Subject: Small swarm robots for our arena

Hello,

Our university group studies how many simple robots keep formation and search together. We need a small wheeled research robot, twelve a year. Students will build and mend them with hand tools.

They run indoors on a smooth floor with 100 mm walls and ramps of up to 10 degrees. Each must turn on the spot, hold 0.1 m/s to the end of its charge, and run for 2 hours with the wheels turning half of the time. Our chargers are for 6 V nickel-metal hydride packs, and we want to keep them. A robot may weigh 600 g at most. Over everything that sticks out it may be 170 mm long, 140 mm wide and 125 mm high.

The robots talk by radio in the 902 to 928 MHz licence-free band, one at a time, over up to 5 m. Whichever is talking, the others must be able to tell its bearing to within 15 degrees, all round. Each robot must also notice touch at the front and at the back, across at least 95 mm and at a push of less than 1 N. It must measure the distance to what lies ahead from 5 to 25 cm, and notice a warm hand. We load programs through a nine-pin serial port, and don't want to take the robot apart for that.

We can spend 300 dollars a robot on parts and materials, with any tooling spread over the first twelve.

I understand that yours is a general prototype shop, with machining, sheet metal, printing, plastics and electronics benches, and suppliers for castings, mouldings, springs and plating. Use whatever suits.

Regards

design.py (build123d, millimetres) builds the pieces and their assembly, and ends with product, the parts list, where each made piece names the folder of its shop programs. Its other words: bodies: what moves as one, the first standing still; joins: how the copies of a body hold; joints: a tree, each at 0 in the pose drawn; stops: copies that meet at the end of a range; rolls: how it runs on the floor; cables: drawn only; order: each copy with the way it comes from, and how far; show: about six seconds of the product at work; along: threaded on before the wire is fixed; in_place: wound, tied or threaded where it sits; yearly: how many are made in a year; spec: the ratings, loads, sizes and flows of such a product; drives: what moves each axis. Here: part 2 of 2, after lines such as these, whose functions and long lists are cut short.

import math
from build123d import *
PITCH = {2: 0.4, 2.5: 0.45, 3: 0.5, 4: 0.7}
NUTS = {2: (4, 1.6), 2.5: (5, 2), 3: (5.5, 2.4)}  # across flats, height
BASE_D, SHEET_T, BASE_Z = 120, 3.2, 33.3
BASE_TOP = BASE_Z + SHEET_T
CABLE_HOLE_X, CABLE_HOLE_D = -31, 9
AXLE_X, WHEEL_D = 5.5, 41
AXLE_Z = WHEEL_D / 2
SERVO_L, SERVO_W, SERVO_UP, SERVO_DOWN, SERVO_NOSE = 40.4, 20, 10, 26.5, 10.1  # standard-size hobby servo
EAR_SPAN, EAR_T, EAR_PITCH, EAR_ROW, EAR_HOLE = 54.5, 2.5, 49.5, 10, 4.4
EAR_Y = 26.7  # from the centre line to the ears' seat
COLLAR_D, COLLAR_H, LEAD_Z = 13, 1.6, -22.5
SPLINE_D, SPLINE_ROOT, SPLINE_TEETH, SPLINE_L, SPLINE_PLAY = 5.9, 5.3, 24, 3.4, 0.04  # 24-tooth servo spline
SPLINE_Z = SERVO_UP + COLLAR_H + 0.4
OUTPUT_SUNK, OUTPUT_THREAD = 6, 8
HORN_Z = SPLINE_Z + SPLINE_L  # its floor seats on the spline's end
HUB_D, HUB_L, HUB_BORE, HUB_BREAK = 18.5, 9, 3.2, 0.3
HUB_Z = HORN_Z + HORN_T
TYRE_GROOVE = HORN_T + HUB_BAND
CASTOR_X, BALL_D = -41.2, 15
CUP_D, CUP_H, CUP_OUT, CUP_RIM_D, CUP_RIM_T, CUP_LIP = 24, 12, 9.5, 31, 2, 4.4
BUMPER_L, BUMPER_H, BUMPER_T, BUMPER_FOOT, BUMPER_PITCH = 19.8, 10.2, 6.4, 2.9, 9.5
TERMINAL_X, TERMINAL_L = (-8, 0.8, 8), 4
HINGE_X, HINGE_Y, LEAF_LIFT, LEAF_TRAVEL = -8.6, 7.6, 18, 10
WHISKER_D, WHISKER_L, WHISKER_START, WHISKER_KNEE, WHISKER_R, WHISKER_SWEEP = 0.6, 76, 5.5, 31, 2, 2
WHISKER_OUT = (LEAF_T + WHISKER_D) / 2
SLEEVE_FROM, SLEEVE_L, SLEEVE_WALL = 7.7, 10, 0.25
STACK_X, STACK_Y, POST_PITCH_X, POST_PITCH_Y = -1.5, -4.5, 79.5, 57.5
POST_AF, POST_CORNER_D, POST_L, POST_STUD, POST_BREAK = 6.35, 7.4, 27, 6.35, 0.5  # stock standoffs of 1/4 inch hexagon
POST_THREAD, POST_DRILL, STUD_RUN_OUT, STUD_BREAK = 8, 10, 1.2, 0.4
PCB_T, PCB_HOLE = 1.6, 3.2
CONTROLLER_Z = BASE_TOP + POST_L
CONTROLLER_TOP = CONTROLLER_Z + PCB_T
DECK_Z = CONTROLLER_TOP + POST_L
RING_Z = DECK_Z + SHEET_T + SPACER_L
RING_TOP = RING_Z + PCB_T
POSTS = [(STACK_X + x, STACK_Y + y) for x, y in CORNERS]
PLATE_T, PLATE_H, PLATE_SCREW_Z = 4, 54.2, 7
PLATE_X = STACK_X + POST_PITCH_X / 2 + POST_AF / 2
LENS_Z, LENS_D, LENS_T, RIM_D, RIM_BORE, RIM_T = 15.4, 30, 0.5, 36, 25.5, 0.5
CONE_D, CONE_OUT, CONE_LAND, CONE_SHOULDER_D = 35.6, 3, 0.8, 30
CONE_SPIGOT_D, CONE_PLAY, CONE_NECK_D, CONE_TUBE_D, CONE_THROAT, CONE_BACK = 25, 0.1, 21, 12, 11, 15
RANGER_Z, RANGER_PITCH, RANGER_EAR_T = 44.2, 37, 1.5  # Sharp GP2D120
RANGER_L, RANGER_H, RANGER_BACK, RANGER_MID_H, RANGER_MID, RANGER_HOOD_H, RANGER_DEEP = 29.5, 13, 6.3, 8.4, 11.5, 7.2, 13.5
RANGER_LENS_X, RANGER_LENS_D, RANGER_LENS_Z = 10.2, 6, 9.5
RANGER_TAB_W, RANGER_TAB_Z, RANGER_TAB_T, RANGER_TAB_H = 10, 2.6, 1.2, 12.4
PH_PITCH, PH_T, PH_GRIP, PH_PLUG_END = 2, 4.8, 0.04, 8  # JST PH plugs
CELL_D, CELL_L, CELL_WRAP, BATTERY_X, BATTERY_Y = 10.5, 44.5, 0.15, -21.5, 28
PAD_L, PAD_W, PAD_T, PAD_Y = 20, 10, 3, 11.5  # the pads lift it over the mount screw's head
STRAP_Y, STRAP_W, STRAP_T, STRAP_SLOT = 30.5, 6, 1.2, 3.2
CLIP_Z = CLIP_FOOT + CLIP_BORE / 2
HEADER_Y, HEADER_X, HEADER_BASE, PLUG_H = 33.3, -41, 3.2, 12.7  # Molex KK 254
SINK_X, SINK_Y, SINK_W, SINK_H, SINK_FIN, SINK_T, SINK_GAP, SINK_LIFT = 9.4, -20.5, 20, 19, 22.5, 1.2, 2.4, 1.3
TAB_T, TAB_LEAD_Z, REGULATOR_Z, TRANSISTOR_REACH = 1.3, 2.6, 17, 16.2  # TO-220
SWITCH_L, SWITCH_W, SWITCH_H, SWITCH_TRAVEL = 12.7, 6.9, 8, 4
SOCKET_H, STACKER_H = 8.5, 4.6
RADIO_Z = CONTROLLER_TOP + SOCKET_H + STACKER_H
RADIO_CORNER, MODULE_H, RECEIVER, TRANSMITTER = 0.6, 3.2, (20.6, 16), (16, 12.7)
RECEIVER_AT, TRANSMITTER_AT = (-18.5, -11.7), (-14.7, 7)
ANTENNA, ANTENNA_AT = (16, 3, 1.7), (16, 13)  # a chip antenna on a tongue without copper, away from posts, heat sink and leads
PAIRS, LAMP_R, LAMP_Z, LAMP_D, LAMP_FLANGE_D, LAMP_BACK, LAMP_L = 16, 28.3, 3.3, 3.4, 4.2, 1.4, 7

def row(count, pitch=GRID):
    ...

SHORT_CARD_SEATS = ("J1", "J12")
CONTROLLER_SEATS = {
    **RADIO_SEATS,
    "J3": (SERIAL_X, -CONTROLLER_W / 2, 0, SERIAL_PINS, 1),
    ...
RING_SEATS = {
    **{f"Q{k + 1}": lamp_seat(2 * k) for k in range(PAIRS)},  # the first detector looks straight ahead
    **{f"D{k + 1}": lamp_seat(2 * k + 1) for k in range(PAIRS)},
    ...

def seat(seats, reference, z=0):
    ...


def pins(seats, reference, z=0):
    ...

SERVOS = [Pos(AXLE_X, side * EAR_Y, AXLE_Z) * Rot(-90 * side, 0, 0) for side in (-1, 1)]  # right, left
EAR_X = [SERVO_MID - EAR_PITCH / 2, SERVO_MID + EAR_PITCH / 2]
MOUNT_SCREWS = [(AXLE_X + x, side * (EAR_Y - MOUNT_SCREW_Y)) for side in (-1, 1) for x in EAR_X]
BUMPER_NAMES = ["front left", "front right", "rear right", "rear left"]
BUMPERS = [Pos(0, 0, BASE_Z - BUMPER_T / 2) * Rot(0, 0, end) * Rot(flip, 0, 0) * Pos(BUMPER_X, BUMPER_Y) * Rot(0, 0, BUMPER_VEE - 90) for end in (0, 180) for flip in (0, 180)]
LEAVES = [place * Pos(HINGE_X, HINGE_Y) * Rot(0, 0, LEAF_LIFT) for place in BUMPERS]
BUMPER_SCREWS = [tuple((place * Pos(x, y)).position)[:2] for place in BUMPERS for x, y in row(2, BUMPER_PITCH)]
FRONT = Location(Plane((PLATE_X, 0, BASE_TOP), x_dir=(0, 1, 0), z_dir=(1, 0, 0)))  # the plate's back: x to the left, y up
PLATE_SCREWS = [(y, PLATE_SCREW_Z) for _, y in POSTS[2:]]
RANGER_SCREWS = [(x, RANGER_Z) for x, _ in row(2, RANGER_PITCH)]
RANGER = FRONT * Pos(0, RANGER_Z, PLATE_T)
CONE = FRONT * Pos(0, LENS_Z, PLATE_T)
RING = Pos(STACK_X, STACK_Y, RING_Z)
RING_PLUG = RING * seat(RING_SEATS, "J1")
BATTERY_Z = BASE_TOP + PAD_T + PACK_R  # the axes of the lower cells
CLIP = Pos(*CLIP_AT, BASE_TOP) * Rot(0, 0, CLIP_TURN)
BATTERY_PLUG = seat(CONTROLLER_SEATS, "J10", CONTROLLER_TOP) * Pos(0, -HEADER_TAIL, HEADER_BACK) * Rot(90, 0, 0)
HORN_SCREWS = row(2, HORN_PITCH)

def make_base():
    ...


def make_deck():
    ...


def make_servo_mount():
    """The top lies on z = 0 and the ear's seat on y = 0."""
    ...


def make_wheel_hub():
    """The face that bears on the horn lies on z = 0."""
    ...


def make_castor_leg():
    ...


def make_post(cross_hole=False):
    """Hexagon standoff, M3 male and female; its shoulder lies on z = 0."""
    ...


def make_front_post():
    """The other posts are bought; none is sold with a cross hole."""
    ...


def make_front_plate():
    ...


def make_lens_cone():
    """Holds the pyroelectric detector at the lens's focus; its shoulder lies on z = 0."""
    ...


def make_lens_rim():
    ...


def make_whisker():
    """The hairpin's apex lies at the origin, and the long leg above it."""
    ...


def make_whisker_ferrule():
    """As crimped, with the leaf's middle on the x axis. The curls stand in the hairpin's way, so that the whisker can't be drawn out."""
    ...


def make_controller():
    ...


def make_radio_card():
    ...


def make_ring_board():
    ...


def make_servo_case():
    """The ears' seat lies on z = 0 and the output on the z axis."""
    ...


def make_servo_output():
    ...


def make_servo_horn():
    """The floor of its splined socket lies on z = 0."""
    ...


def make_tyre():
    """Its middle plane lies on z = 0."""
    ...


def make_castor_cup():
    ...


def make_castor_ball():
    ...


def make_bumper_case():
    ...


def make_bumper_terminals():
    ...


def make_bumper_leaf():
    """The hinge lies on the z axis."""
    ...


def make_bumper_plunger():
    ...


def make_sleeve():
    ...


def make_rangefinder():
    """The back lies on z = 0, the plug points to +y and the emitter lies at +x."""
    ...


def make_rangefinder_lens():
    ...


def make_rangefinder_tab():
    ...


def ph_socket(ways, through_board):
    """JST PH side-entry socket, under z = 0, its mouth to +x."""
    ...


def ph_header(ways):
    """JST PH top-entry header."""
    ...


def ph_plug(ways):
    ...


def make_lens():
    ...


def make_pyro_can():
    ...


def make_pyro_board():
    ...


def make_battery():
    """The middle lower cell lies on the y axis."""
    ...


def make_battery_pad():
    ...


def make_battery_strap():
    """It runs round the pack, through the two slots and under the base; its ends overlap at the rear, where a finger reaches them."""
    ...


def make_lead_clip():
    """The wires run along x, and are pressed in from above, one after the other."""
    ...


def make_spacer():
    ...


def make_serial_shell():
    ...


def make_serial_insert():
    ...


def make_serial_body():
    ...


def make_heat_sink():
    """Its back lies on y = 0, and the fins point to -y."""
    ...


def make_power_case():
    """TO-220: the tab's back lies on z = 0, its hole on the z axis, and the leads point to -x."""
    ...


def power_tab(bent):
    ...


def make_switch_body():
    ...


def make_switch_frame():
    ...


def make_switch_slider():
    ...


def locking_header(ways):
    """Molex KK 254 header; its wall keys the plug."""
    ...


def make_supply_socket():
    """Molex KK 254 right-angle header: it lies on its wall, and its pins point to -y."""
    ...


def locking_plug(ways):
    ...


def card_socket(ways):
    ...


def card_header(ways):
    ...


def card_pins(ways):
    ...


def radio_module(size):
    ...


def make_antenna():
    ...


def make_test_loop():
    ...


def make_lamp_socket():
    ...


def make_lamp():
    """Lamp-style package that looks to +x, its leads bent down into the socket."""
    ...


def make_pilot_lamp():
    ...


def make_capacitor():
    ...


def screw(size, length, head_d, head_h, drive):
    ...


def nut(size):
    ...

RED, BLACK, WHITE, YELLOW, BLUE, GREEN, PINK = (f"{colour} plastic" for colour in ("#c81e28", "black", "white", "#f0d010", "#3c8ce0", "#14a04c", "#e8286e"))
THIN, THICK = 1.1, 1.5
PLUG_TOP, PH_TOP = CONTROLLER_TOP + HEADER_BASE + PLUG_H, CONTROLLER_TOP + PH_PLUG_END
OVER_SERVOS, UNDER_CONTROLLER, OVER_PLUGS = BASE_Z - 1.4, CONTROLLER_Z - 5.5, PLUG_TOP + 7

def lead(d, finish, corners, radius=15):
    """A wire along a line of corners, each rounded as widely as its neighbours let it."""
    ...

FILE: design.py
def into_left_plug(pin, out, top):
    """From under the controller, round its left edge and down into a plug."""
    return [(pin.X, out, UNDER_CONTROLLER), (pin.X, out + 2, top + 7), (pin.X, pin.Y, top + 7), (pin.X, pin.Y, top - 1)]


def into_rear_plug(pin, z):
    back = pin.X - 10
    return [(back, pin.Y, z), (back, pin.Y, OVER_PLUGS), (pin.X, pin.Y, OVER_PLUGS), (pin.X, pin.Y, PLUG_TOP - 1)]


def from_deck(pin, z, out):
    """Out of the gap under the ring board, in a loop down to a plug on the left."""
    return [(pin.X, 30, z), (pin.X, out, z + 3), (pin.X, out, PH_TOP + 5), (pin.X, pin.Y, PH_TOP + 9), (pin.X, pin.Y, PH_TOP - 1)]


def servo_leads():
    for side, reference in ((-1, "J8"), (1, "J9")):
        for k, (pin, colour) in enumerate([*zip(pins(CONTROLLER_SEATS, reference), (BLACK, RED, WHITE))][::side]):
            y, z, turn, lane = side * (EAR_Y + LEAD_Z), AXLE_Z + 1.2 * (1 - k), AXLE_X + SERVO_NOSE + 6 + 1.2 * k, side * (0.6 + 1.2 * k)
            yield lead(THIN, colour, [(AXLE_X + SERVO_NOSE + 1, y, z), (turn, y, z), (turn, lane, OVER_SERVOS), (CABLE_HOLE_X + 1.2, lane, OVER_SERVOS),
                                      (CABLE_HOLE_X + 1.2, lane, UNDER_CONTROLLER - 3), *into_rear_plug(pin, UNDER_CONTROLLER - 3)], 3.6)


def bumper_leads():
    """They pass ahead of the battery, and leave its way out free."""
    plug = enumerate(pins(CONTROLLER_SEATS, "J4"))
    for bumper, colours in zip((0, 3, 2, 1), ((WHITE, RED), (BLUE, WHITE), (RED, PINK), (PINK, BLUE))):
        for k, colour in enumerate(colours):
            tip, bend = ((BUMPERS[bumper] * Pos(TERMINAL_X[k], -BUMPER_FOOT - TERMINAL_L - more)).position for more in (0, 3))
            side, (lane, pin) = math.copysign(1, tip.Y), next(plug)
            if tip.X > 0:
                x, y = CABLE_HOLE_X - 0.4, side * (3.1 - 1.3 * k)
                under = [(AXLE_X + SERVO_NOSE + 12, side * (7.5 - 1.5 * k), OVER_SERVOS), (CABLE_HOLE_X + 9, side * (6 - 1.3 * k), OVER_SERVOS), (x, y, OVER_SERVOS)]
            else:
                x, y = CABLE_HOLE_X - 2, side * (2 - 1.3 * k)
                under = [(x, y, tip.Z - 2.5)]
            start = [tip, bend, *under, (x, y, UNDER_CONTROLLER), (pin.X, 3.5 - 1.8 * lane, UNDER_CONTROLLER)]
            yield lead(THIN, colour, start + into_left_plug(pin, 46 + 3 * k, PLUG_TOP), 3.6 if tip.X > 0 else 5)


def ring_leads():
    layers = [(WHITE, 0, 2), (BLUE, 0, 1), (YELLOW, 0, 0), (GREEN, 1, 2), (WHITE, 1, 1), (PINK, 1, 0), (BLUE, 2, 1), (RED, 2, 0)]
    for (y, _), pin, (colour, ring, level) in zip(row(8, PH_PITCH), pins(CONTROLLER_SEATS, "J5")[::-1], layers):
        start, z, r = (RING_PLUG * Pos(PH_PLUG_END - 1, y, -PH_T / 2)).position, DECK_Z + SHEET_T + 0.9 + 1.6 * level, 34.5 - 1.7 * ring - 0.8 * level
        coil = [(start.X + 8, start.Y, start.Z), (-2 + 2 * ring + 3 * (1 - level), -r, z), (r, -r, z), (r, r - 26, z), (pin.X, r - 26, z)]
        yield lead(THICK, colour, [start, *coil, *from_deck(pin, z, 47.5 + 1.7 * level)])


RANGER_PLUG = RANGER * Pos(0, RANGER_MID_H / 2 + 2, RANGER_TAB_Z + RANGER_TAB_T) * Rot(0, 180, 0) * Rot(0, 0, 90)


def sensor_leads():
    for (y, _), pin, colour in zip(row(3, PH_PITCH), pins(CONTROLLER_SEATS, "J6"), (RED, BLACK, YELLOW)):
        start, z = (RANGER_PLUG * Pos(PH_PLUG_END - 1, y, -PH_T / 2)).position, RING_Z - 1.6
        yield lead(THIN, colour, [start, (start.X, start.Y, z), (38, start.Y + 5, z), (pin.X, start.Y + 20, z - 3), *from_deck(pin, z - 3, 47)], 6)
    for (y, _), pin, colour in zip(row(3, PH_PITCH), pins(CONTROLLER_SEATS, "J7"), (RED, BLACK, WHITE)):
        start = (CONE * Pos(y, 4, -CONE_BACK - 0.5 - PCB_T)).position
        yield lead(THIN, colour, [start, (pin.X, start.Y, start.Z), *into_left_plug(pin, 44, PH_TOP)], 6)


def supply_leads():
    """The battery's two wires: neither before the clip nor after it have they the slack to reach the tyre."""
    for (x, _), aside, colour in zip(row(2), (0.8, -0.8), (RED, BLACK)):
        start = Vector(BATTERY_X + CELL_D / 2 + aside, BATTERY_Y - CELL_L / 2, BATTERY_Z + CELL_D / 2)
        before, after = ((CLIP * Pos(along, aside, CLIP_Z)).position for along in (-12, 9))
        plug = (BATTERY_PLUG * Pos(x, 0, HEADER_BASE + PLUG_H - 1)).position
        round_plate = [(PLATE_X + 9 + aside, after.Y + 2 + aside, after.Z + 7), (plug.X + 8 + aside, plug.Y + 3, plug.Z - 8), (plug.X + 8 + aside, plug.Y, plug.Z + aside)]
        yield lead(THICK, colour, [start, start + (0, 2 * aside - 10.2), before, after, *round_plate, plug])


if __name__ == "__main__":
    on_controller = {reference: seat(CONTROLLER_SEATS, reference, CONTROLLER_TOP) for reference in CONTROLLER_SEATS}
    on_ring = {reference: RING * seat(RING_SEATS, reference, PCB_T) for reference in RING_SEATS}
    detectors, emitters = ([on_ring[f"{kind}{k + 1}"] for k in range(PAIRS)] for kind in "QD")
    regulator = Location(Plane((SINK_X, SINK_Y, CONTROLLER_TOP + REGULATOR_Z), x_dir=(0, 0, 1), z_dir=(0, 1, 0)))
    over, flat_ahead = Rot(180, 0, 0), Rot(0, 0, 90)
    upright = Location(Plane((0, PH_T / 2, 0), x_dir=(0, 0, 1), z_dir=(0, 1, 0)))  # a PH plug in a top-entry header

    servo_case, servo_output, mount, horn, hub, tyre = make_servo_case(), make_servo_output(), make_servo_mount(), make_servo_horn(), make_wheel_hub(), make_tyre()
    bumper_case, terminals, leaf, plunger = make_bumper_case(), make_bumper_terminals(), make_bumper_leaf(), make_bumper_plunger()
    whisker, ferrule, sleeve = make_whisker(), make_whisker_ferrule(), make_sleeve()
    post, front_post, spacer, pad, ranger_lens = make_post(), make_front_post(), make_spacer(), make_battery_pad(), make_rangefinder_lens()
    lamp, lamp_socket, power_case, test_loop = make_lamp(), make_lamp_socket(), make_power_case(), make_test_loop()
    headers, plugs, ph_headers, ph_plugs = ({ways: make(ways) for ways in (3, 8)} for make in (locking_header, locking_plug, ph_header, ph_plug))
    short_socket, short_header, short_pins = card_socket(3), card_header(3), card_pins(3)
    mount_screw, wheel_screw, horn_screw = screw(3, 8, 5.6, 2.4, "cross"), screw(3, 18, 5.6, 1.8, "slot"), screw(2.2, 6.5, 4.2, 1.8, "cross")
    bumper_screw, plate_screw, sensor_screw = screw(2, 12, 3.8, 2, "socket"), screw(2, 10, 3.8, 2, "socket"), screw(2.5, 8, 4.5, 2.5, "socket")
    top_screw, nuts = screw(3, 18, 6, 0.9, "cross"), {size: nut(size) for size in NUTS}

    assembly = Compound(children=[
        Pos(0, 0, BASE_Z) * make_base(),  # Base-1
        *[place * servo_case for place in SERVOS],  # Servo case
        *[place * Pos(0, 0, SPLINE_Z) * servo_output for place in SERVOS],  # Servo output
        *[Pos(AXLE_X + x, side * EAR_Y, BASE_Z) * Rot(0, 0, 90 + 90 * side) * mount for side in (-1, 1) for x in EAR_X],  # Servo mount
        *[place * Pos(x, y, EAR_T) * mount_screw for place in SERVOS for x in EAR_X for y, _ in row(2, EAR_ROW)],  # Ear screw
        *[Pos(x, y, BASE_TOP) * mount_screw for x, y in MOUNT_SCREWS],  # Mount screw
        *[place * Pos(0, 0, HORN_Z) * horn for place in SERVOS],  # Servo horn
        *[place * Pos(x, y, HORN_Z) * over * horn_screw for place in SERVOS for x, y in HORN_SCREWS],  # Horn screw
        *[place * Pos(0, 0, HUB_Z) * hub for place in SERVOS],  # Wheel hub
        *[place * Pos(0, 0, HORN_Z + TYRE_GROOVE / 2) * tyre for place in SERVOS],  # Tyre
        *[place * Pos(0, 0, HUB_Z + HUB_L) * Rot(0, 0, 50) * wheel_screw for place in SERVOS],  # Wheel screw
        Pos(CASTOR_X, 0, CUP_OUT) * make_castor_leg(),  # Castor leg-1
        Pos(CASTOR_X, 0, CUP_OUT) * make_castor_cup(),  # Castor cup-1
        Pos(CASTOR_X, 0, CUP_OUT) * make_castor_ball(),  # Castor ball-1
        Pos(CASTOR_X, 0, BASE_TOP) * screw(4, 10, 8, 3.1, "cross"),  # Castor screw-1
        *[place * bumper_case for place in BUMPERS],  # Bumper switch
        *[place * terminals for place in BUMPERS],  # Bumper terminals
        *[place * leaf for place in LEAVES],  # Bumper leaf
        *[place * plunger for place in LEAVES],  # Bumper plunger
        *[place * Pos(WHISKER_START, WHISKER_OUT) * whisker for place in LEAVES],  # Whisker
        *[place * Pos(SLEEVE_FROM, 0) * ferrule for place in LEAVES],  # Whisker ferrule
        *[place * Pos(SLEEVE_FROM, 0) * sleeve for place in LEAVES],  # Whisker sleeve
        *[Pos(x, y, BASE_TOP) * bumper_screw for x, y in BUMPER_SCREWS],  # Bumper screw
        *[Pos(x, y, BASE_Z - BUMPER_T) * over * nuts[2] for x, y in BUMPER_SCREWS],  # Bumper nut
        *[Pos(x, y, BASE_TOP) * flat_ahead * post for x, y in POSTS[:2]],  # Post
        *[Pos(x, y, CONTROLLER_TOP) * flat_ahead * post for x, y in POSTS[:3]],  # Post
        *[Pos(x, y, BASE_TOP) * flat_ahead * front_post for x, y in POSTS[2:]],  # Front post
        *[Pos(x, y, BASE_Z) * over * nuts[3] for x, y in POSTS],  # Post nut
        *[Pos(BATTERY_X, y, BASE_TOP) * pad for y in (PAD_Y, STRAP_Y)],  # Battery pad
        Pos(BATTERY_X, STRAP_Y, BATTERY_Z) * make_battery_strap(),  # Battery strap-1
        Pos(BATTERY_X, BATTERY_Y, BATTERY_Z) * make_battery(),  # Battery-1
        CLIP * make_lead_clip(),  # Lead clip-1
        on_controller["J10"] * make_supply_socket(),  # Supply socket-1
        BATTERY_PLUG * locking_plug(2),  # Battery plug-1
        FRONT * make_front_plate(),  # Front plate-1
        *[FRONT * Pos(x, y, PLATE_T) * plate_screw for x, y in PLATE_SCREWS],  # Plate screw
        CONE * make_lens_cone(),  # Lens cone-1
        CONE * Pos(0, 0, CONE_OUT - LENS_T) * make_lens(),  # Fresnel lens-1
        CONE * Pos(0, 0, CONE_OUT) * make_lens_rim(),  # Lens rim-1
        CONE * Pos(0, 0, -CONE_BACK) * make_pyro_can(),  # Heat sensor-1
        CONE * Pos(0, 0, -CONE_BACK) * make_pyro_board(),  # Heat sensor board-1
        RANGER * make_rangefinder(),  # Rangefinder-1
        *[RANGER * Pos(x, y, RANGER_LENS_Z) * ranger_lens for x, y in row(2, 2 * RANGER_LENS_X)],  # Rangefinder lens
        RANGER * make_rangefinder_tab(),  # Rangefinder board-1
        RANGER_PLUG * ph_socket(3, False),  # Rangefinder socket-1
        RANGER_PLUG * ph_plugs[3],  # Rangefinder plug-1
        *[FRONT * Pos(x, y, PLATE_T + RANGER_EAR_T) * sensor_screw for x, y in RANGER_SCREWS],  # Rangefinder screw
        *[FRONT * Pos(x, y) * over * nuts[2.5] for x, y in RANGER_SCREWS],  # Rangefinder nut
        Pos(0, 0, CONTROLLER_Z) * make_controller(),  # Controller-1
        Pos(*POSTS[3], CONTROLLER_TOP) * mount_screw,  # Controller screw-1
        on_controller["J3"] * make_serial_body(),  # Serial socket-1
        on_controller["J3"] * make_serial_shell(),  # Serial shell-1
        on_controller["J3"] * make_serial_insert(),  # Serial insert-1
        regulator * power_tab(bent=False),  # Regulator-1
        regulator * power_case,  # Regulator case-1
        Pos(SINK_X, SINK_Y, CONTROLLER_TOP + SINK_LIFT) * make_heat_sink(),  # Heat sink-1
        regulator * Pos(0, 0, TAB_T) * mount_screw,  # Sink screw-1
        regulator * Pos(0, 0, -SINK_T) * over * nuts[3],  # Sink nut-1
        on_controller["SW1"] * make_switch_body(),  # Power switch-1
        on_controller["SW1"] * make_switch_frame(),  # Power switch frame-1
        on_controller["SW1"] * Pos(SWITCH_TRAVEL / 2, 0) * make_switch_slider(),  # Power switch slider-1
        *[on_controller[f"TP{k + 1}"] * test_loop for k in range(4)],  # Test loop
        on_controller["J4"] * headers[8],  # Eight-way header-1
        on_controller["J4"] * plugs[8],  # Eight-way plug-1
        *[on_controller[reference] * headers[3] for reference in ("J8", "J9")],  # Three-way header
        *[on_controller[reference] * plugs[3] for reference in ("J8", "J9")],  # Three-way plug
        on_controller["J5"] * ph_headers[8],  # Ring header-1
        *[on_controller[reference] * ph_headers[3] for reference in ("J6", "J7")],  # Sensor header
        *[on_controller[reference] * upright * ph_plugs[3] for reference in ("J6", "J7")],  # Sensor plug
        *[on_controller[reference] * short_socket for reference in SHORT_CARD_SEATS],  # Short card socket
        on_controller["J2"] * card_socket(6),  # Long card socket-1
        *[on_controller[reference] * Pos(0, 0, SOCKET_H) * short_header for reference in SHORT_CARD_SEATS],  # Short card header
        on_controller["J2"] * Pos(0, 0, SOCKET_H) * card_header(6),  # Long card header-1
        *[on_controller[reference] * Pos(0, 0, SOCKET_H) * short_pins for reference in SHORT_CARD_SEATS],  # Short card pins
        on_controller["J2"] * Pos(0, 0, SOCKET_H) * card_pins(6),  # Long card pins-1
        Pos(0, 0, RADIO_Z) * make_radio_card(),  # Radio card-1
        Pos(*RECEIVER_AT, RADIO_Z + PCB_T) * radio_module(RECEIVER),  # Radio receiver-1
        Pos(*TRANSMITTER_AT, RADIO_Z + PCB_T) * radio_module(TRANSMITTER),  # Radio transmitter-1
        Pos(*ANTENNA_AT, RADIO_Z + PCB_T) * make_antenna(),  # Antenna-1
        Pos(STACK_X, STACK_Y, DECK_Z) * make_deck(),  # Deck-1
        *[Pos(x, y, DECK_Z + SHEET_T) * spacer for x, y in POSTS[:3]],  # Spacer
        RING * make_ring_board(),  # Ring board-1
        *[Pos(x, y, RING_TOP) * top_screw for x, y in POSTS[:3]],  # Top screw
        *[place * lamp_socket for place in detectors + emitters],  # Lamp socket
        *[place * lamp for place in detectors],  # Detector
        *[place * lamp for place in emitters],  # Emitter
        on_ring["D17"] * make_pilot_lamp(),  # Green LED-1
        on_ring["C1"] * make_capacitor(),  # Capacitor-1
        on_ring["Q17"] * power_tab(bent=True),  # Transistor-1
        on_ring["Q17"] * power_case,  # Transistor case-1
        on_ring["Q17"] * Pos(0, 0, TAB_T) * screw(2.5, 6, 4.5, 2.5, "socket"),  # Transistor screw-1
        on_ring["Q17"] * Pos(0, 0, -PCB_T) * over * nuts[2.5],  # Transistor nut-1
        RING_PLUG * ph_socket(8, True),  # Ring socket-1
        RING_PLUG * ph_plugs[8],  # Ring plug-1
        on_controller["J5"] * upright * ph_plugs[8],  # Ring plug-2
    ])


# ---------------------------------------------------------------- the product
def copies(name, *numbers):
    return [f"{name}-{k}" for k in numbers]


def first(*names):
    return [f"{name}-1" for name in names]


def upto(name, count):
    return copies(name, *range(1, count + 1))


def put(what, way=None, travel=None):
    return {"put": what, "from": list(way), "travel": travel} if way else {"put": what}


def made(folder, material, finish, **more):
    return {"folder": folder, "material": material, "finish": finish, **more}


def bought(name, material, finish, grams, **more):
    return {"bought": name, "material": material, "finish": finish, "grams": grams, **more}


def thread(male, size, z0, z1):
    return {"male": male, "d": size, "pitch": PITCH[size], "from": [0, 0, z0], "to": [0, 0, z1]}


def local(place, x, y, z):
    """A direction of a placed piece, in the robot's frame."""
    return [round(v, 4) for v in (place * Pos(x, y, z)).position - place.position]


SERVO = "hobby servo standard 43 g, plastic gears, converted to turn on and on, 6 V 0.35 N m 67 rpm"
CASTOR = "ball castor 15, press-in 24, steel ball, 50 kg"
BUMPER = "leaf switch 20 x 10 x 6.4 with 18 mm leaf, 5 A, short solder tags"
RANGEFINDER = "infrared distance sensor Sharp GP2D120, 4 to 30 cm, 5 V 33 mA"
PYRO = "pyroelectric sensor, TO-5 can on its amplifier board, 5 V 2 mA"
SERIAL = "D-sub socket DE-9, right angle, two fixing pegs"
SWITCH = "slide switch SPDT, 12.7 x 6.9, 3 A"
REGULATOR, TRANSISTOR = "low-drop regulator LF50, 5 V 0.5 A, TO-220", "logic-level MOSFET IRLZ44N, TO-220"
POST_THREADS = [thread(True, 3, -STUD_RUN_OUT, -POST_STUD), thread(False, 3, POST_L, POST_L - POST_THREAD)]
ABOVE, BELOW, AHEAD, BEHIND, LEFT = (0, 0, 1), (0, 0, -1), (1, 0, 0), (-1, 0, 0), (0, 1, 0)
SIDES = [("right", 1, (0, -1, 0)), ("left", 2, (0, 1, 0))]
HEADERS = ["Eight-way header-1", *upto("Three-way header", 2), *upto("Sensor header", 2), "Ring header-1"]
PLUGS = ["Eight-way plug-1", *upto("Three-way plug", 2), *upto("Sensor plug", 2), "Ring plug-2"]
CARD_SOCKETS = [*upto("Short card socket", 2), "Long card socket-1"]
CARD_HEADERS, CARD_PINS = ([name.replace("socket", part) for name in CARD_SOCKETS] for part in ("header", "pins"))
LAMPS = upto("Detector", PAIRS) + upto("Emitter", PAIRS)


def drive_steps(side, k, out):
    inward = [-v for v in out]
    return [{"group": f"{side} wheel", "steps": [
                put(copies("Wheel hub", k)), put(copies("Servo horn", k), inward, 5), put(copies("Horn screw", 2 * k - 1, 2 * k), inward, 10), put(copies("Tyre", k), out, 16)]},
            {"group": f"{side} drive", "steps": [
                put([f"Servo case-{k}", f"Servo output-{k}"]), put(copies("Servo mount", 2 * k - 1, 2 * k), BELOW, 25), put(copies("Ear screw", *range(4 * k - 3, 4 * k + 1)), out, 20),
                put([f"@{side} wheel"], out, 10), put(copies("Wheel screw", k), out, 18)]},
            put([f"@{side} drive"], BELOW, 25), put(copies("Mount screw", 2 * k - 1, 2 * k), ABOVE, 12)]


def bumper_steps(k):
    name, along = f"{BUMPER_NAMES[k - 1]} bumper", local(LEAVES[k - 1], 1, 0, 0)
    # The open ferrule slides on the leaf, the hairpin is pushed in, and the wings are crimped down; then the sleeve is threaded on from the whisker's tip, and shrunk.
    return [{"group": name, "steps": [put([f"Bumper {part}-{k}" for part in ("switch", "terminals", "leaf", "plunger")]), put(copies("Whisker ferrule", k), along, 15), put(copies("Whisker", k), along, 15),
                                      {"put": copies("Whisker sleeve", k), "in_place": "threaded"}]},
            put([f"@{name}"], BELOW, 15), put(copies("Bumper screw", 2 * k - 1, 2 * k), ABOVE, 15), put(copies("Bumper nut", 2 * k - 1, 2 * k), BELOW, 6)]


product = {
    "name": "Swarm robot",
    "yearly": 12,
    "pieces": {
        "Base": made("base", "acrylic", "#0c0c0e plastic"),
        "Deck": made("deck", "acrylic", "#5ce020 plastic"),
        "Front plate": made("front_plate", "PVC", "#44464f plastic"),
        "Servo mount": made("servo_mount", "aluminium 6061-T6", "black anodised"),
        "Wheel hub": made("wheel_hub", "acetal (POM)", "white plastic"),
        "Castor leg": made("castor_leg", "free-cutting steel 11SMnPb30", "zinc steel"),
        "Front post": made("front_post", "aluminium 6061-T6", "aluminium", threads=POST_THREADS),
        "Lens cone": made("lens_cone", "PVC", "#2c2d33 plastic"),
        "Lens rim": made("lens_rim", "PET", "#d8d2c4 plastic"),
        "Whisker": made("whisker", "spring steel", "blackened steel", flexible=True),  # piano wire
        "Whisker ferrule": made("whisker_ferrule", "brass C260", "brass", set=True),
        "Controller": made("controller", "FR4", "#1c4a38 plastic"),
        "Radio card": made("radio_card", "FR4", "#b8b070 plastic"),
        "Ring board": made("ring_board", "FR4", "#b8b070 plastic"),
        "Servo case": bought(SERVO, "pa6, glass-filled", "black plastic", 42),
        "Servo output": bought(SERVO, "pa6", "white plastic", 1, threads=[thread(False, 3, SPLINE_L, SPLINE_L - OUTPUT_THREAD)]),
        "Servo horn": bought("round servo horn 21, 24-tooth spline, from the servo's own set", "pa6", "white plastic", 0.9),
        "Tyre": bought("model tyre 41 x 13, for a rim of 21", "rubber", "black rubber", 11.5),
        "Post": bought("male-female hexagon standoff M3 x 27 + 6.35, 6.35 across flats, aluminium", "aluminium", "aluminium", 2.5, threads=POST_THREADS),
        "Spacer": bought("round spacer M3 x 6.35, bore 3.2, outside 8, nylon", "pa6", "#dcdcd6 plastic", 0.3),
        "Castor cup": bought(CASTOR, "zinc steel", "zinc steel", 35.4),
        "Castor ball": bought(CASTOR, "bearing steel", "chrome", 13.8),
        "Bumper switch": bought(BUMPER, "pbt", "black plastic", 1.5),
        "Bumper terminals": bought(BUMPER, "brass", "silver-plated", 0.12),
        "Bumper leaf": bought(BUMPER, "stainless steel 301", "stainless steel", 0.2),
        "Bumper plunger": bought(BUMPER, "pbt", "#e08a28 plastic", 0.03),
        "Whisker sleeve": bought("heat-shrink tube 4.8 x 10", "polyolefin", "#3cdc82 plastic", 0.04, flexible=True),
        "Battery": bought("battery pack NiMH 6 V 800 mAh, 5 cells AAA, 3 + 2, with a 2.6 A resettable strap fuse under its wrap and 115 mm of lead to a keyed plug", "steel cells in shrink wrap", "#4c9a48 plastic", 65),
        "Battery pad": bought("self-adhesive rubber pad 20 x 10 x 3", "rubber", "black rubber", 0.7),
        "Battery strap": bought("hook-and-loop strap 6 x 125", "nylon fabric", "black fabric", 0.5),
        "Lead clip": bought("self-adhesive push-in wire clip 10 x 10, for a bundle of 3, nylon", "pa6", "black plastic", 0.3),
        "Fresnel lens": bought("infrared Fresnel lens 30 x 0.5, focal length 15", "HDPE", "#e4e2ec plastic", 0.3),
        "Heat sensor": bought(PYRO, "nickel-plated steel", "nickel", 1),
        "Heat sensor board": bought(PYRO, "FR4", "#1c4a38 plastic", 0.7),
        "Rangefinder": bought(RANGEFINDER, "ABS", "#1a1a1c plastic", 2.9),
        "Rangefinder lens": bought(RANGEFINDER, "acrylic", "#08080c plastic", 0.1),
        "Rangefinder board": bought(RANGEFINDER, "phenolic laminate", "#b88838 plastic", 0.2),
        "Rangefinder socket": bought(RANGEFINDER, "pa6", "white plastic", 0.2),
        "Rangefinder plug": bought("JST PH plug, 3 ways, 2 A", "pa6", "white plastic", 0.2),
        "Serial socket": bought(SERIAL, "pbt", "black plastic", 5),
        "Serial shell": bought(SERIAL, "tin-plated steel", "nickel", 3.5),
        "Serial insert": bought(SERIAL, "pbt", "black plastic", 1),
        "Regulator": bought(REGULATOR, "copper", "tin", 1.5),
        "Regulator case": bought(REGULATOR, "epoxy", "black plastic", 0.5),
        "Heat sink": bought("heat sink for TO-220, six fins, two solder pins, 16 K/W", "aluminium", "black paint", 3),
        "Power switch": bought(SWITCH, "pa6", "#a01828 plastic", 1.1),
        "Power switch frame": bought(SWITCH, "zinc steel", "zinc steel", 0.5),
        "Power switch slider": bought(SWITCH, "pom", "black plastic", 0.2),
        "Test loop": bought("wire test loop 2.54", "copper", "tin", 0.05),
        "Eight-way header": bought("locking header 2.54, 8 ways, 4 A", "pa6", "white plastic", 1),
        "Eight-way plug": bought("keyed crimp plug 2.54, 8 ways, 4 A", "pa6", "black plastic", 1.6),
        "Three-way header": bought("locking header 2.54, 3 ways, 4 A", "pa6", "white plastic", 0.4),
        "Three-way plug": bought("keyed crimp plug 2.54, 3 ways, 4 A", "pa6", "black plastic", 0.6),
        "Sensor header": bought("JST PH header, top entry, 3 ways, 2 A", "pa6", "white plastic", 0.2),
        "Sensor plug": bought("JST PH plug, 3 ways, 2 A", "pa6", "white plastic", 0.2),
        "Ring header": bought("JST PH header, top entry, 8 ways, 2 A", "pa6", "white plastic", 0.5),
        "Supply socket": bought("locking header 2.54, right angle, 2 ways, 4 A", "pa6", "white plastic", 0.3),
        "Battery plug": bought("keyed crimp plug 2.54, 2 ways, 4 A", "pa6", "black plastic", 0.4),
        "Short card socket": bought("card socket strip, 3 ways, 2.54 mm pitch", "pbt", "black plastic", 0.3),
        "Long card socket": bought("card socket strip, 6 ways, 2.54 mm pitch", "pbt", "black plastic", 0.6),
        "Short card header": bought("stacking header 1x3, 2.54 mm pitch", "pbt", "black plastic", 0.1),
        "Short card pins": bought("stacking header 1x3, 2.54 mm pitch", "brass", "tin", 0.09),
        "Long card header": bought("stacking header 1x6, 2.54 mm pitch", "pbt", "black plastic", 0.2),
        "Long card pins": bought("stacking header 1x6, 2.54 mm pitch", "brass", "tin", 0.18),
        "Radio receiver": bought("radio receiver module 916 MHz, 5 V 6 mA", "epoxy", "black plastic", 2.2),
        "Radio transmitter": bought("radio transmitter module 916 MHz, 3 V 7 mA", "epoxy", "black plastic", 1.4),
        "Antenna": bought("chip antenna 916 MHz, 50 ohm, 16 x 3 x 1.7", "ceramic", "white plastic", 0.25),
        "Lamp socket": bought("low socket strip 1x2, 2.54 mm pitch", "pbt", "#1a1a1c plastic", 0.12),
        "Detector": bought("infrared phototransistor, lamp style, daylight filter", "epoxy", "#08080c plastic", 0.15),
        "Emitter": bought("infrared LED 940 nm, lamp style, 50 mA", "epoxy", "#c896dc plastic", 0.15),
        "Green LED": bought("green LED, 5 mm, 20 mA", "epoxy", "#2ca04c plastic", 0.3),
        "Capacitor": bought("ceramic capacitor 100 nF 50 V, dipped", "ceramic", "#f05a14 plastic", 0.15),
        "Transistor": bought(TRANSISTOR, "copper", "tin", 1.5),
        "Transistor case": bought(TRANSISTOR, "epoxy", "#2a2a2e plastic", 0.5),
        "Ring socket": bought("JST PH socket, side entry, 8 ways, 2 A", "pa6", "white plastic", 0.6),
        "Ring plug": bought("JST PH plug, 8 ways, 2 A", "pa6", "white plastic", 0.5),
        "Ear screw": {"bought": "ISO7045 M3x8"},
        "Mount screw": {"bought": "ISO7045 M3x8"},
        "Controller screw": {"bought": "ISO7045 M3x8"},
        "Sink screw": {"bought": "ISO7045 M3x8"},
        "Horn screw": {"bought": "TAPPING 2.2x6.5"},
        "Castor screw": {"bought": "ISO7045 M4x10"},
        "Wheel screw": bought("slotted pan head screw M3 x 18", "stainless steel", "stainless steel", 1.2, threads=[thread(True, 3, 0, -18)]),
        "Top screw": bought("wafer head screw M3 x 18, cross recess", "stainless steel", "stainless steel", 1, threads=[thread(True, 3, 0, -18)]),
        "Bumper screw": {"bought": "ISO4762 M2x12", "finish": "stainless steel"},
        "Plate screw": {"bought": "ISO4762 M2x10", "finish": "stainless steel"},
        "Rangefinder screw": {"bought": "ISO4762 M2.5x8", "finish": "stainless steel"},
        "Transistor screw": {"bought": "ISO4762 M2.5x6", "finish": "stainless steel"},
        "Bumper nut": {"bought": "ISO4032 M2"},
        "Rangefinder nut": {"bought": "ISO4032 M2.5"},
        "Transistor nut": {"bought": "ISO4032 M2.5"},
        "Post nut": {"bought": "ISO4032 M3"},
        "Sink nut": {"bought": "ISO4032 M3"},
    },
    "bodies": {
        "chassis": ["Base-1"],
        **{f"{side} wheel": [f"{name}-{k}" for name in ("Servo output", "Servo horn", "Wheel hub", "Tyre", "Wheel screw")] + copies("Horn screw", 2 * k - 1, 2 * k) for side, k, _ in SIDES},
        "castor ball": ["Castor ball-1"],
        **{f"{name} whisker": [f"{part}-{k + 1}" for part in ("Bumper leaf", "Bumper plunger", "Whisker", "Whisker ferrule", "Whisker sleeve")] for k, name in enumerate(BUMPER_NAMES)},
        "power slider": ["Power switch slider-1"],
    },

    "joins": [
        *[[f"Tyre-{k}", f"Wheel hub-{k}", "press"] for k in (1, 2)],
        ["Castor cup-1", "Castor leg-1", "glue"],
        *[[f"Whisker ferrule-{k}", f"{part}-{k}", "crimp"] for part in ("Bumper leaf", "Whisker", "Whisker sleeve") for k in range(1, 5)],  # the sleeve is shrunk on by heat
        *[[name, "Base-1", "glue"] for name in [*upto("Battery pad", 2), "Lead clip-1"]],
        *[["Battery strap-1", name, "tie"] for name in first("Base", "Battery")],
        *[[name, "Lens cone-1", "glue"] for name in first("Front plate", "Lens rim", "Heat sensor")],
        ["Heat sensor board-1", "Heat sensor-1", "solder"],
        *[[name, "Controller-1", "solder"] for name in HEADERS + CARD_SOCKETS + upto("Test loop", 4) + first("Supply socket", "Serial socket", "Regulator", "Heat sink", "Power switch")],
        *[[name, "Radio card-1", "solder"] for name in CARD_PINS + first("Radio receiver", "Radio transmitter", "Antenna")],
        *[[name, "Ring board-1", "solder"] for name in upto("Lamp socket", 2 * PAIRS) + first("Green LED", "Capacitor", "Transistor", "Ring socket")],
        *[[plug, socket, "press"] for plug, socket in zip(PLUGS + CARD_PINS + LAMPS, HEADERS + CARD_SOCKETS + upto("Lamp socket", 2 * PAIRS))],
        ["Rangefinder plug-1", "Rangefinder socket-1", "press"], ["Ring plug-1", "Ring socket-1", "press"], ["Battery plug-1", "Supply socket-1", "press"],
    ],
    "joints": [
        *[{"name": f"{side} wheel", "type": "hinge", "on": "chassis", "moves": f"{side} wheel", "at": [AXLE_X, out[1] * (EAR_Y + SERVO_UP), AXLE_Z], "axis": [0, 1, 0]} for side, _, out in SIDES],
        {"name": "castor ball", "type": "hinge", "on": "chassis", "moves": "castor ball", "at": [CASTOR_X, 0, BALL_D / 2], "axis": [0, 1, 0]},
        *[{"name": f"{name} whisker", "type": "hinge", "on": "chassis", "moves": f"{name} whisker", "at": list(place.position), "axis": local(place, 0, 0, -1), "range": [0, LEAF_TRAVEL]}
          for name, place in zip(BUMPER_NAMES, LEAVES)],
        {"name": "power switch", "type": "slide", "on": "chassis", "moves": "power slider", "at": list(seat(CONTROLLER_SEATS, "SW1", CONTROLLER_TOP + SWITCH_H).position), "axis": [-1, 0, 0], "range": [0, SWITCH_TRAVEL]},
    ],
    "stops": [{"joint": f"{name} whisker", "at": LEAF_TRAVEL, "between": [f"Bumper plunger-{k + 1}", f"Bumper switch-{k + 1}"]} for k, name in enumerate(BUMPER_NAMES)],
    "drives": [{"joint": f"{side} wheel", "by": [f"Servo case-{k}", f"Servo output-{k}"], "rated": 0.12, "peak": 0.35, "speed": 400} for side, k, _ in SIDES],
    "rolls": {"along": [1, 0, 0], "wheels": [["right wheel", "Tyre-1"], ["left wheel", "Tyre-2"], ["castor ball", "Castor ball-1"]]},
    # Rails: 6 V from the battery through its own fuse and keyed plug, J10, a 2.6 A resettable fuse and the slide switch, which is also the stop: 2.5 A with both servos stalled.
    #        5.8 V from a step-up converter, which takes over when the servos pull the 6 V rail down: a reversal on a weak pack leaves 2.9 V, and the converter works from 2 V.
    #        5 V from the 0.5 A regulator behind it: 0.09 A, and 0.44 A while the ring is lit.
    # The processor measures the 6 V rail, and parks the robot at 1.05 V a cell. A NiMH charger takes the battery's own plug, in front of the plate.
    # Right and left servo: 6 V and a pulse from J8 and J9, 1 A each at stall; their drivers are in their cases.
    # Four bumpers: J4, two wires each, to ground and to a pulled-up input. Rangefinder: J6, 5 V and an analogue input. Heat sensor: J7, likewise.
    # Bearing ring: J5, with 5 V, ground, four address lines, the multiplexer's output and the emitters' gate. Radio card: on J1, J2 and J12.
    # Servo and bumper wires are threaded through the base before their contacts are clipped into the plugs. The battery's lead goes in ahead of it, and is pressed into the clip.
    "cables": [*servo_leads(), *bumper_leads(), *ring_leads(), *sensor_leads(), *supply_leads()],
    "order": [
        put(["Base-1"]),
        *[step for k in (1, 2, 4, 3) for step in bumper_steps(k)],
        put(upto("Battery pad", 2), ABOVE, 5), {"put": ["Battery strap-1"], "in_place": "threaded"},
        *[step for side in SIDES for step in drive_steps(*side)],
        put(["Lead clip-1"], ABOVE, 8),
        {"group": "castor", "steps": [put(["Castor leg-1"]), put(first("Castor cup", "Castor ball"), BELOW, 15)]},
        put(["@castor"], BELOW, 30), put(["Castor screw-1"], ABOVE, 15),
        {"group": "front", "steps": [
            put(["Front plate-1"]), put(["Lens cone-1"], AHEAD, 18), put(["Fresnel lens-1"], AHEAD, 5), put(["Lens rim-1"], AHEAD, 5), put(first("Heat sensor", "Heat sensor board"), BEHIND, 8),
            put(first("Rangefinder", "Rangefinder board", "Rangefinder socket") + upto("Rangefinder lens", 2), AHEAD, 10),
            put(upto("Rangefinder screw", 2), AHEAD, 20), put(upto("Rangefinder nut", 2), BEHIND, 6)]},
        {"group": "regulator", "steps": [put(first("Regulator", "Regulator case")), put(["Heat sink-1"], (0, -1, 0), 5), put(["Sink screw-1"], (0, 1, 0), 12), put(["Sink nut-1"], (0, -1, 0), 25)]},
        {"group": "stack", "steps": [
            put(["Controller-1"]), put(HEADERS + CARD_SOCKETS + upto("Test loop", 4) + ["Supply socket-1"], ABOVE, 15),
            put(first("Serial socket", "Serial shell", "Serial insert"), ABOVE, 15), put(first("Power switch", "Power switch frame", "Power switch slider"), ABOVE, 15), put(["@regulator"], ABOVE, 20),
            put(copies("Post", 1, 2) + upto("Front post", 2), BELOW, 10), put(copies("Post", 3, 4, 5) + ["Controller screw-1"], ABOVE, 25),
            put(["@front"], AHEAD, 20), put(upto("Plate screw", 2), AHEAD, 15), put(["Rangefinder plug-1"], ABOVE, 10)]},
        put(["@stack"], ABOVE, 15), put(upto("Post nut", 4), BELOW, 8),
        {"group": "radio", "steps": [put(["Radio card-1"]), put(first("Radio receiver", "Radio transmitter", "Antenna"), ABOVE, 5),
                                     *[put(list(strip), BELOW, 6) for strip in zip(CARD_HEADERS, CARD_PINS)]]},
        put(["@radio"], ABOVE, 22), put(PLUGS, ABOVE, 25),
        put(["Deck-1"], ABOVE, 10), put(upto("Spacer", 3), ABOVE, 10),
        {"group": "ring", "steps": [
            put(["Ring board-1"]), put(upto("Lamp socket", 2 * PAIRS) + first("Green LED", "Capacitor"), ABOVE, 8), put(first("Transistor", "Transistor case"), ABOVE, 10),
            put(["Transistor screw-1"], ABOVE, 10), put(["Transistor nut-1"], BELOW, 6), put(["Ring socket-1"], BELOW, 6), put(LAMPS, ABOVE, 8), put(["Ring plug-1"], AHEAD, 7)]},
        put(["@ring"], ABOVE, 15), put(upto("Top screw", 3), ABOVE, 22),
        put(["Battery-1"], LEFT, 55), put(["Battery plug-1"], AHEAD, 10),
    ],
    # The program stops the reverse drive as soon as a rear whisker closes: pushing on would lift the castor.
    "show": [
        {"move": {"roll": 180}, "seconds": 1.5},
        {"move": {"front left whisker": LEAF_TRAVEL, "front right whisker": LEAF_TRAVEL}, "seconds": 0.3},
        {"move": {"roll": 40, "front left whisker": 0, "front right whisker": 0}, "seconds": 1.2},
        {"move": {"rear left whisker": LEAF_TRAVEL, "rear right whisker": LEAF_TRAVEL}, "seconds": 0.3},
        {"move": {"roll": 140, "rear left whisker": 0, "rear right whisker": 0}, "seconds": 1},
        {"light": True, "seconds": 0.7},
        {"move": {"roll": 0}, "seconds": 1.2},
    ],
    # Watts: the mean, with the wheels turning half of the time. The load is the push against a wall at which the tyres slip.
    "spec": {"grams": 510, "volts": 6, "watts": 1.9, "run_hours": 2, "loads": [{"on": "Base-1", "newtons": 5, "way": list(BEHIND), "at": [BASE_D / 2, 0, BASE_Z + SHEET_T / 2]}]},
}
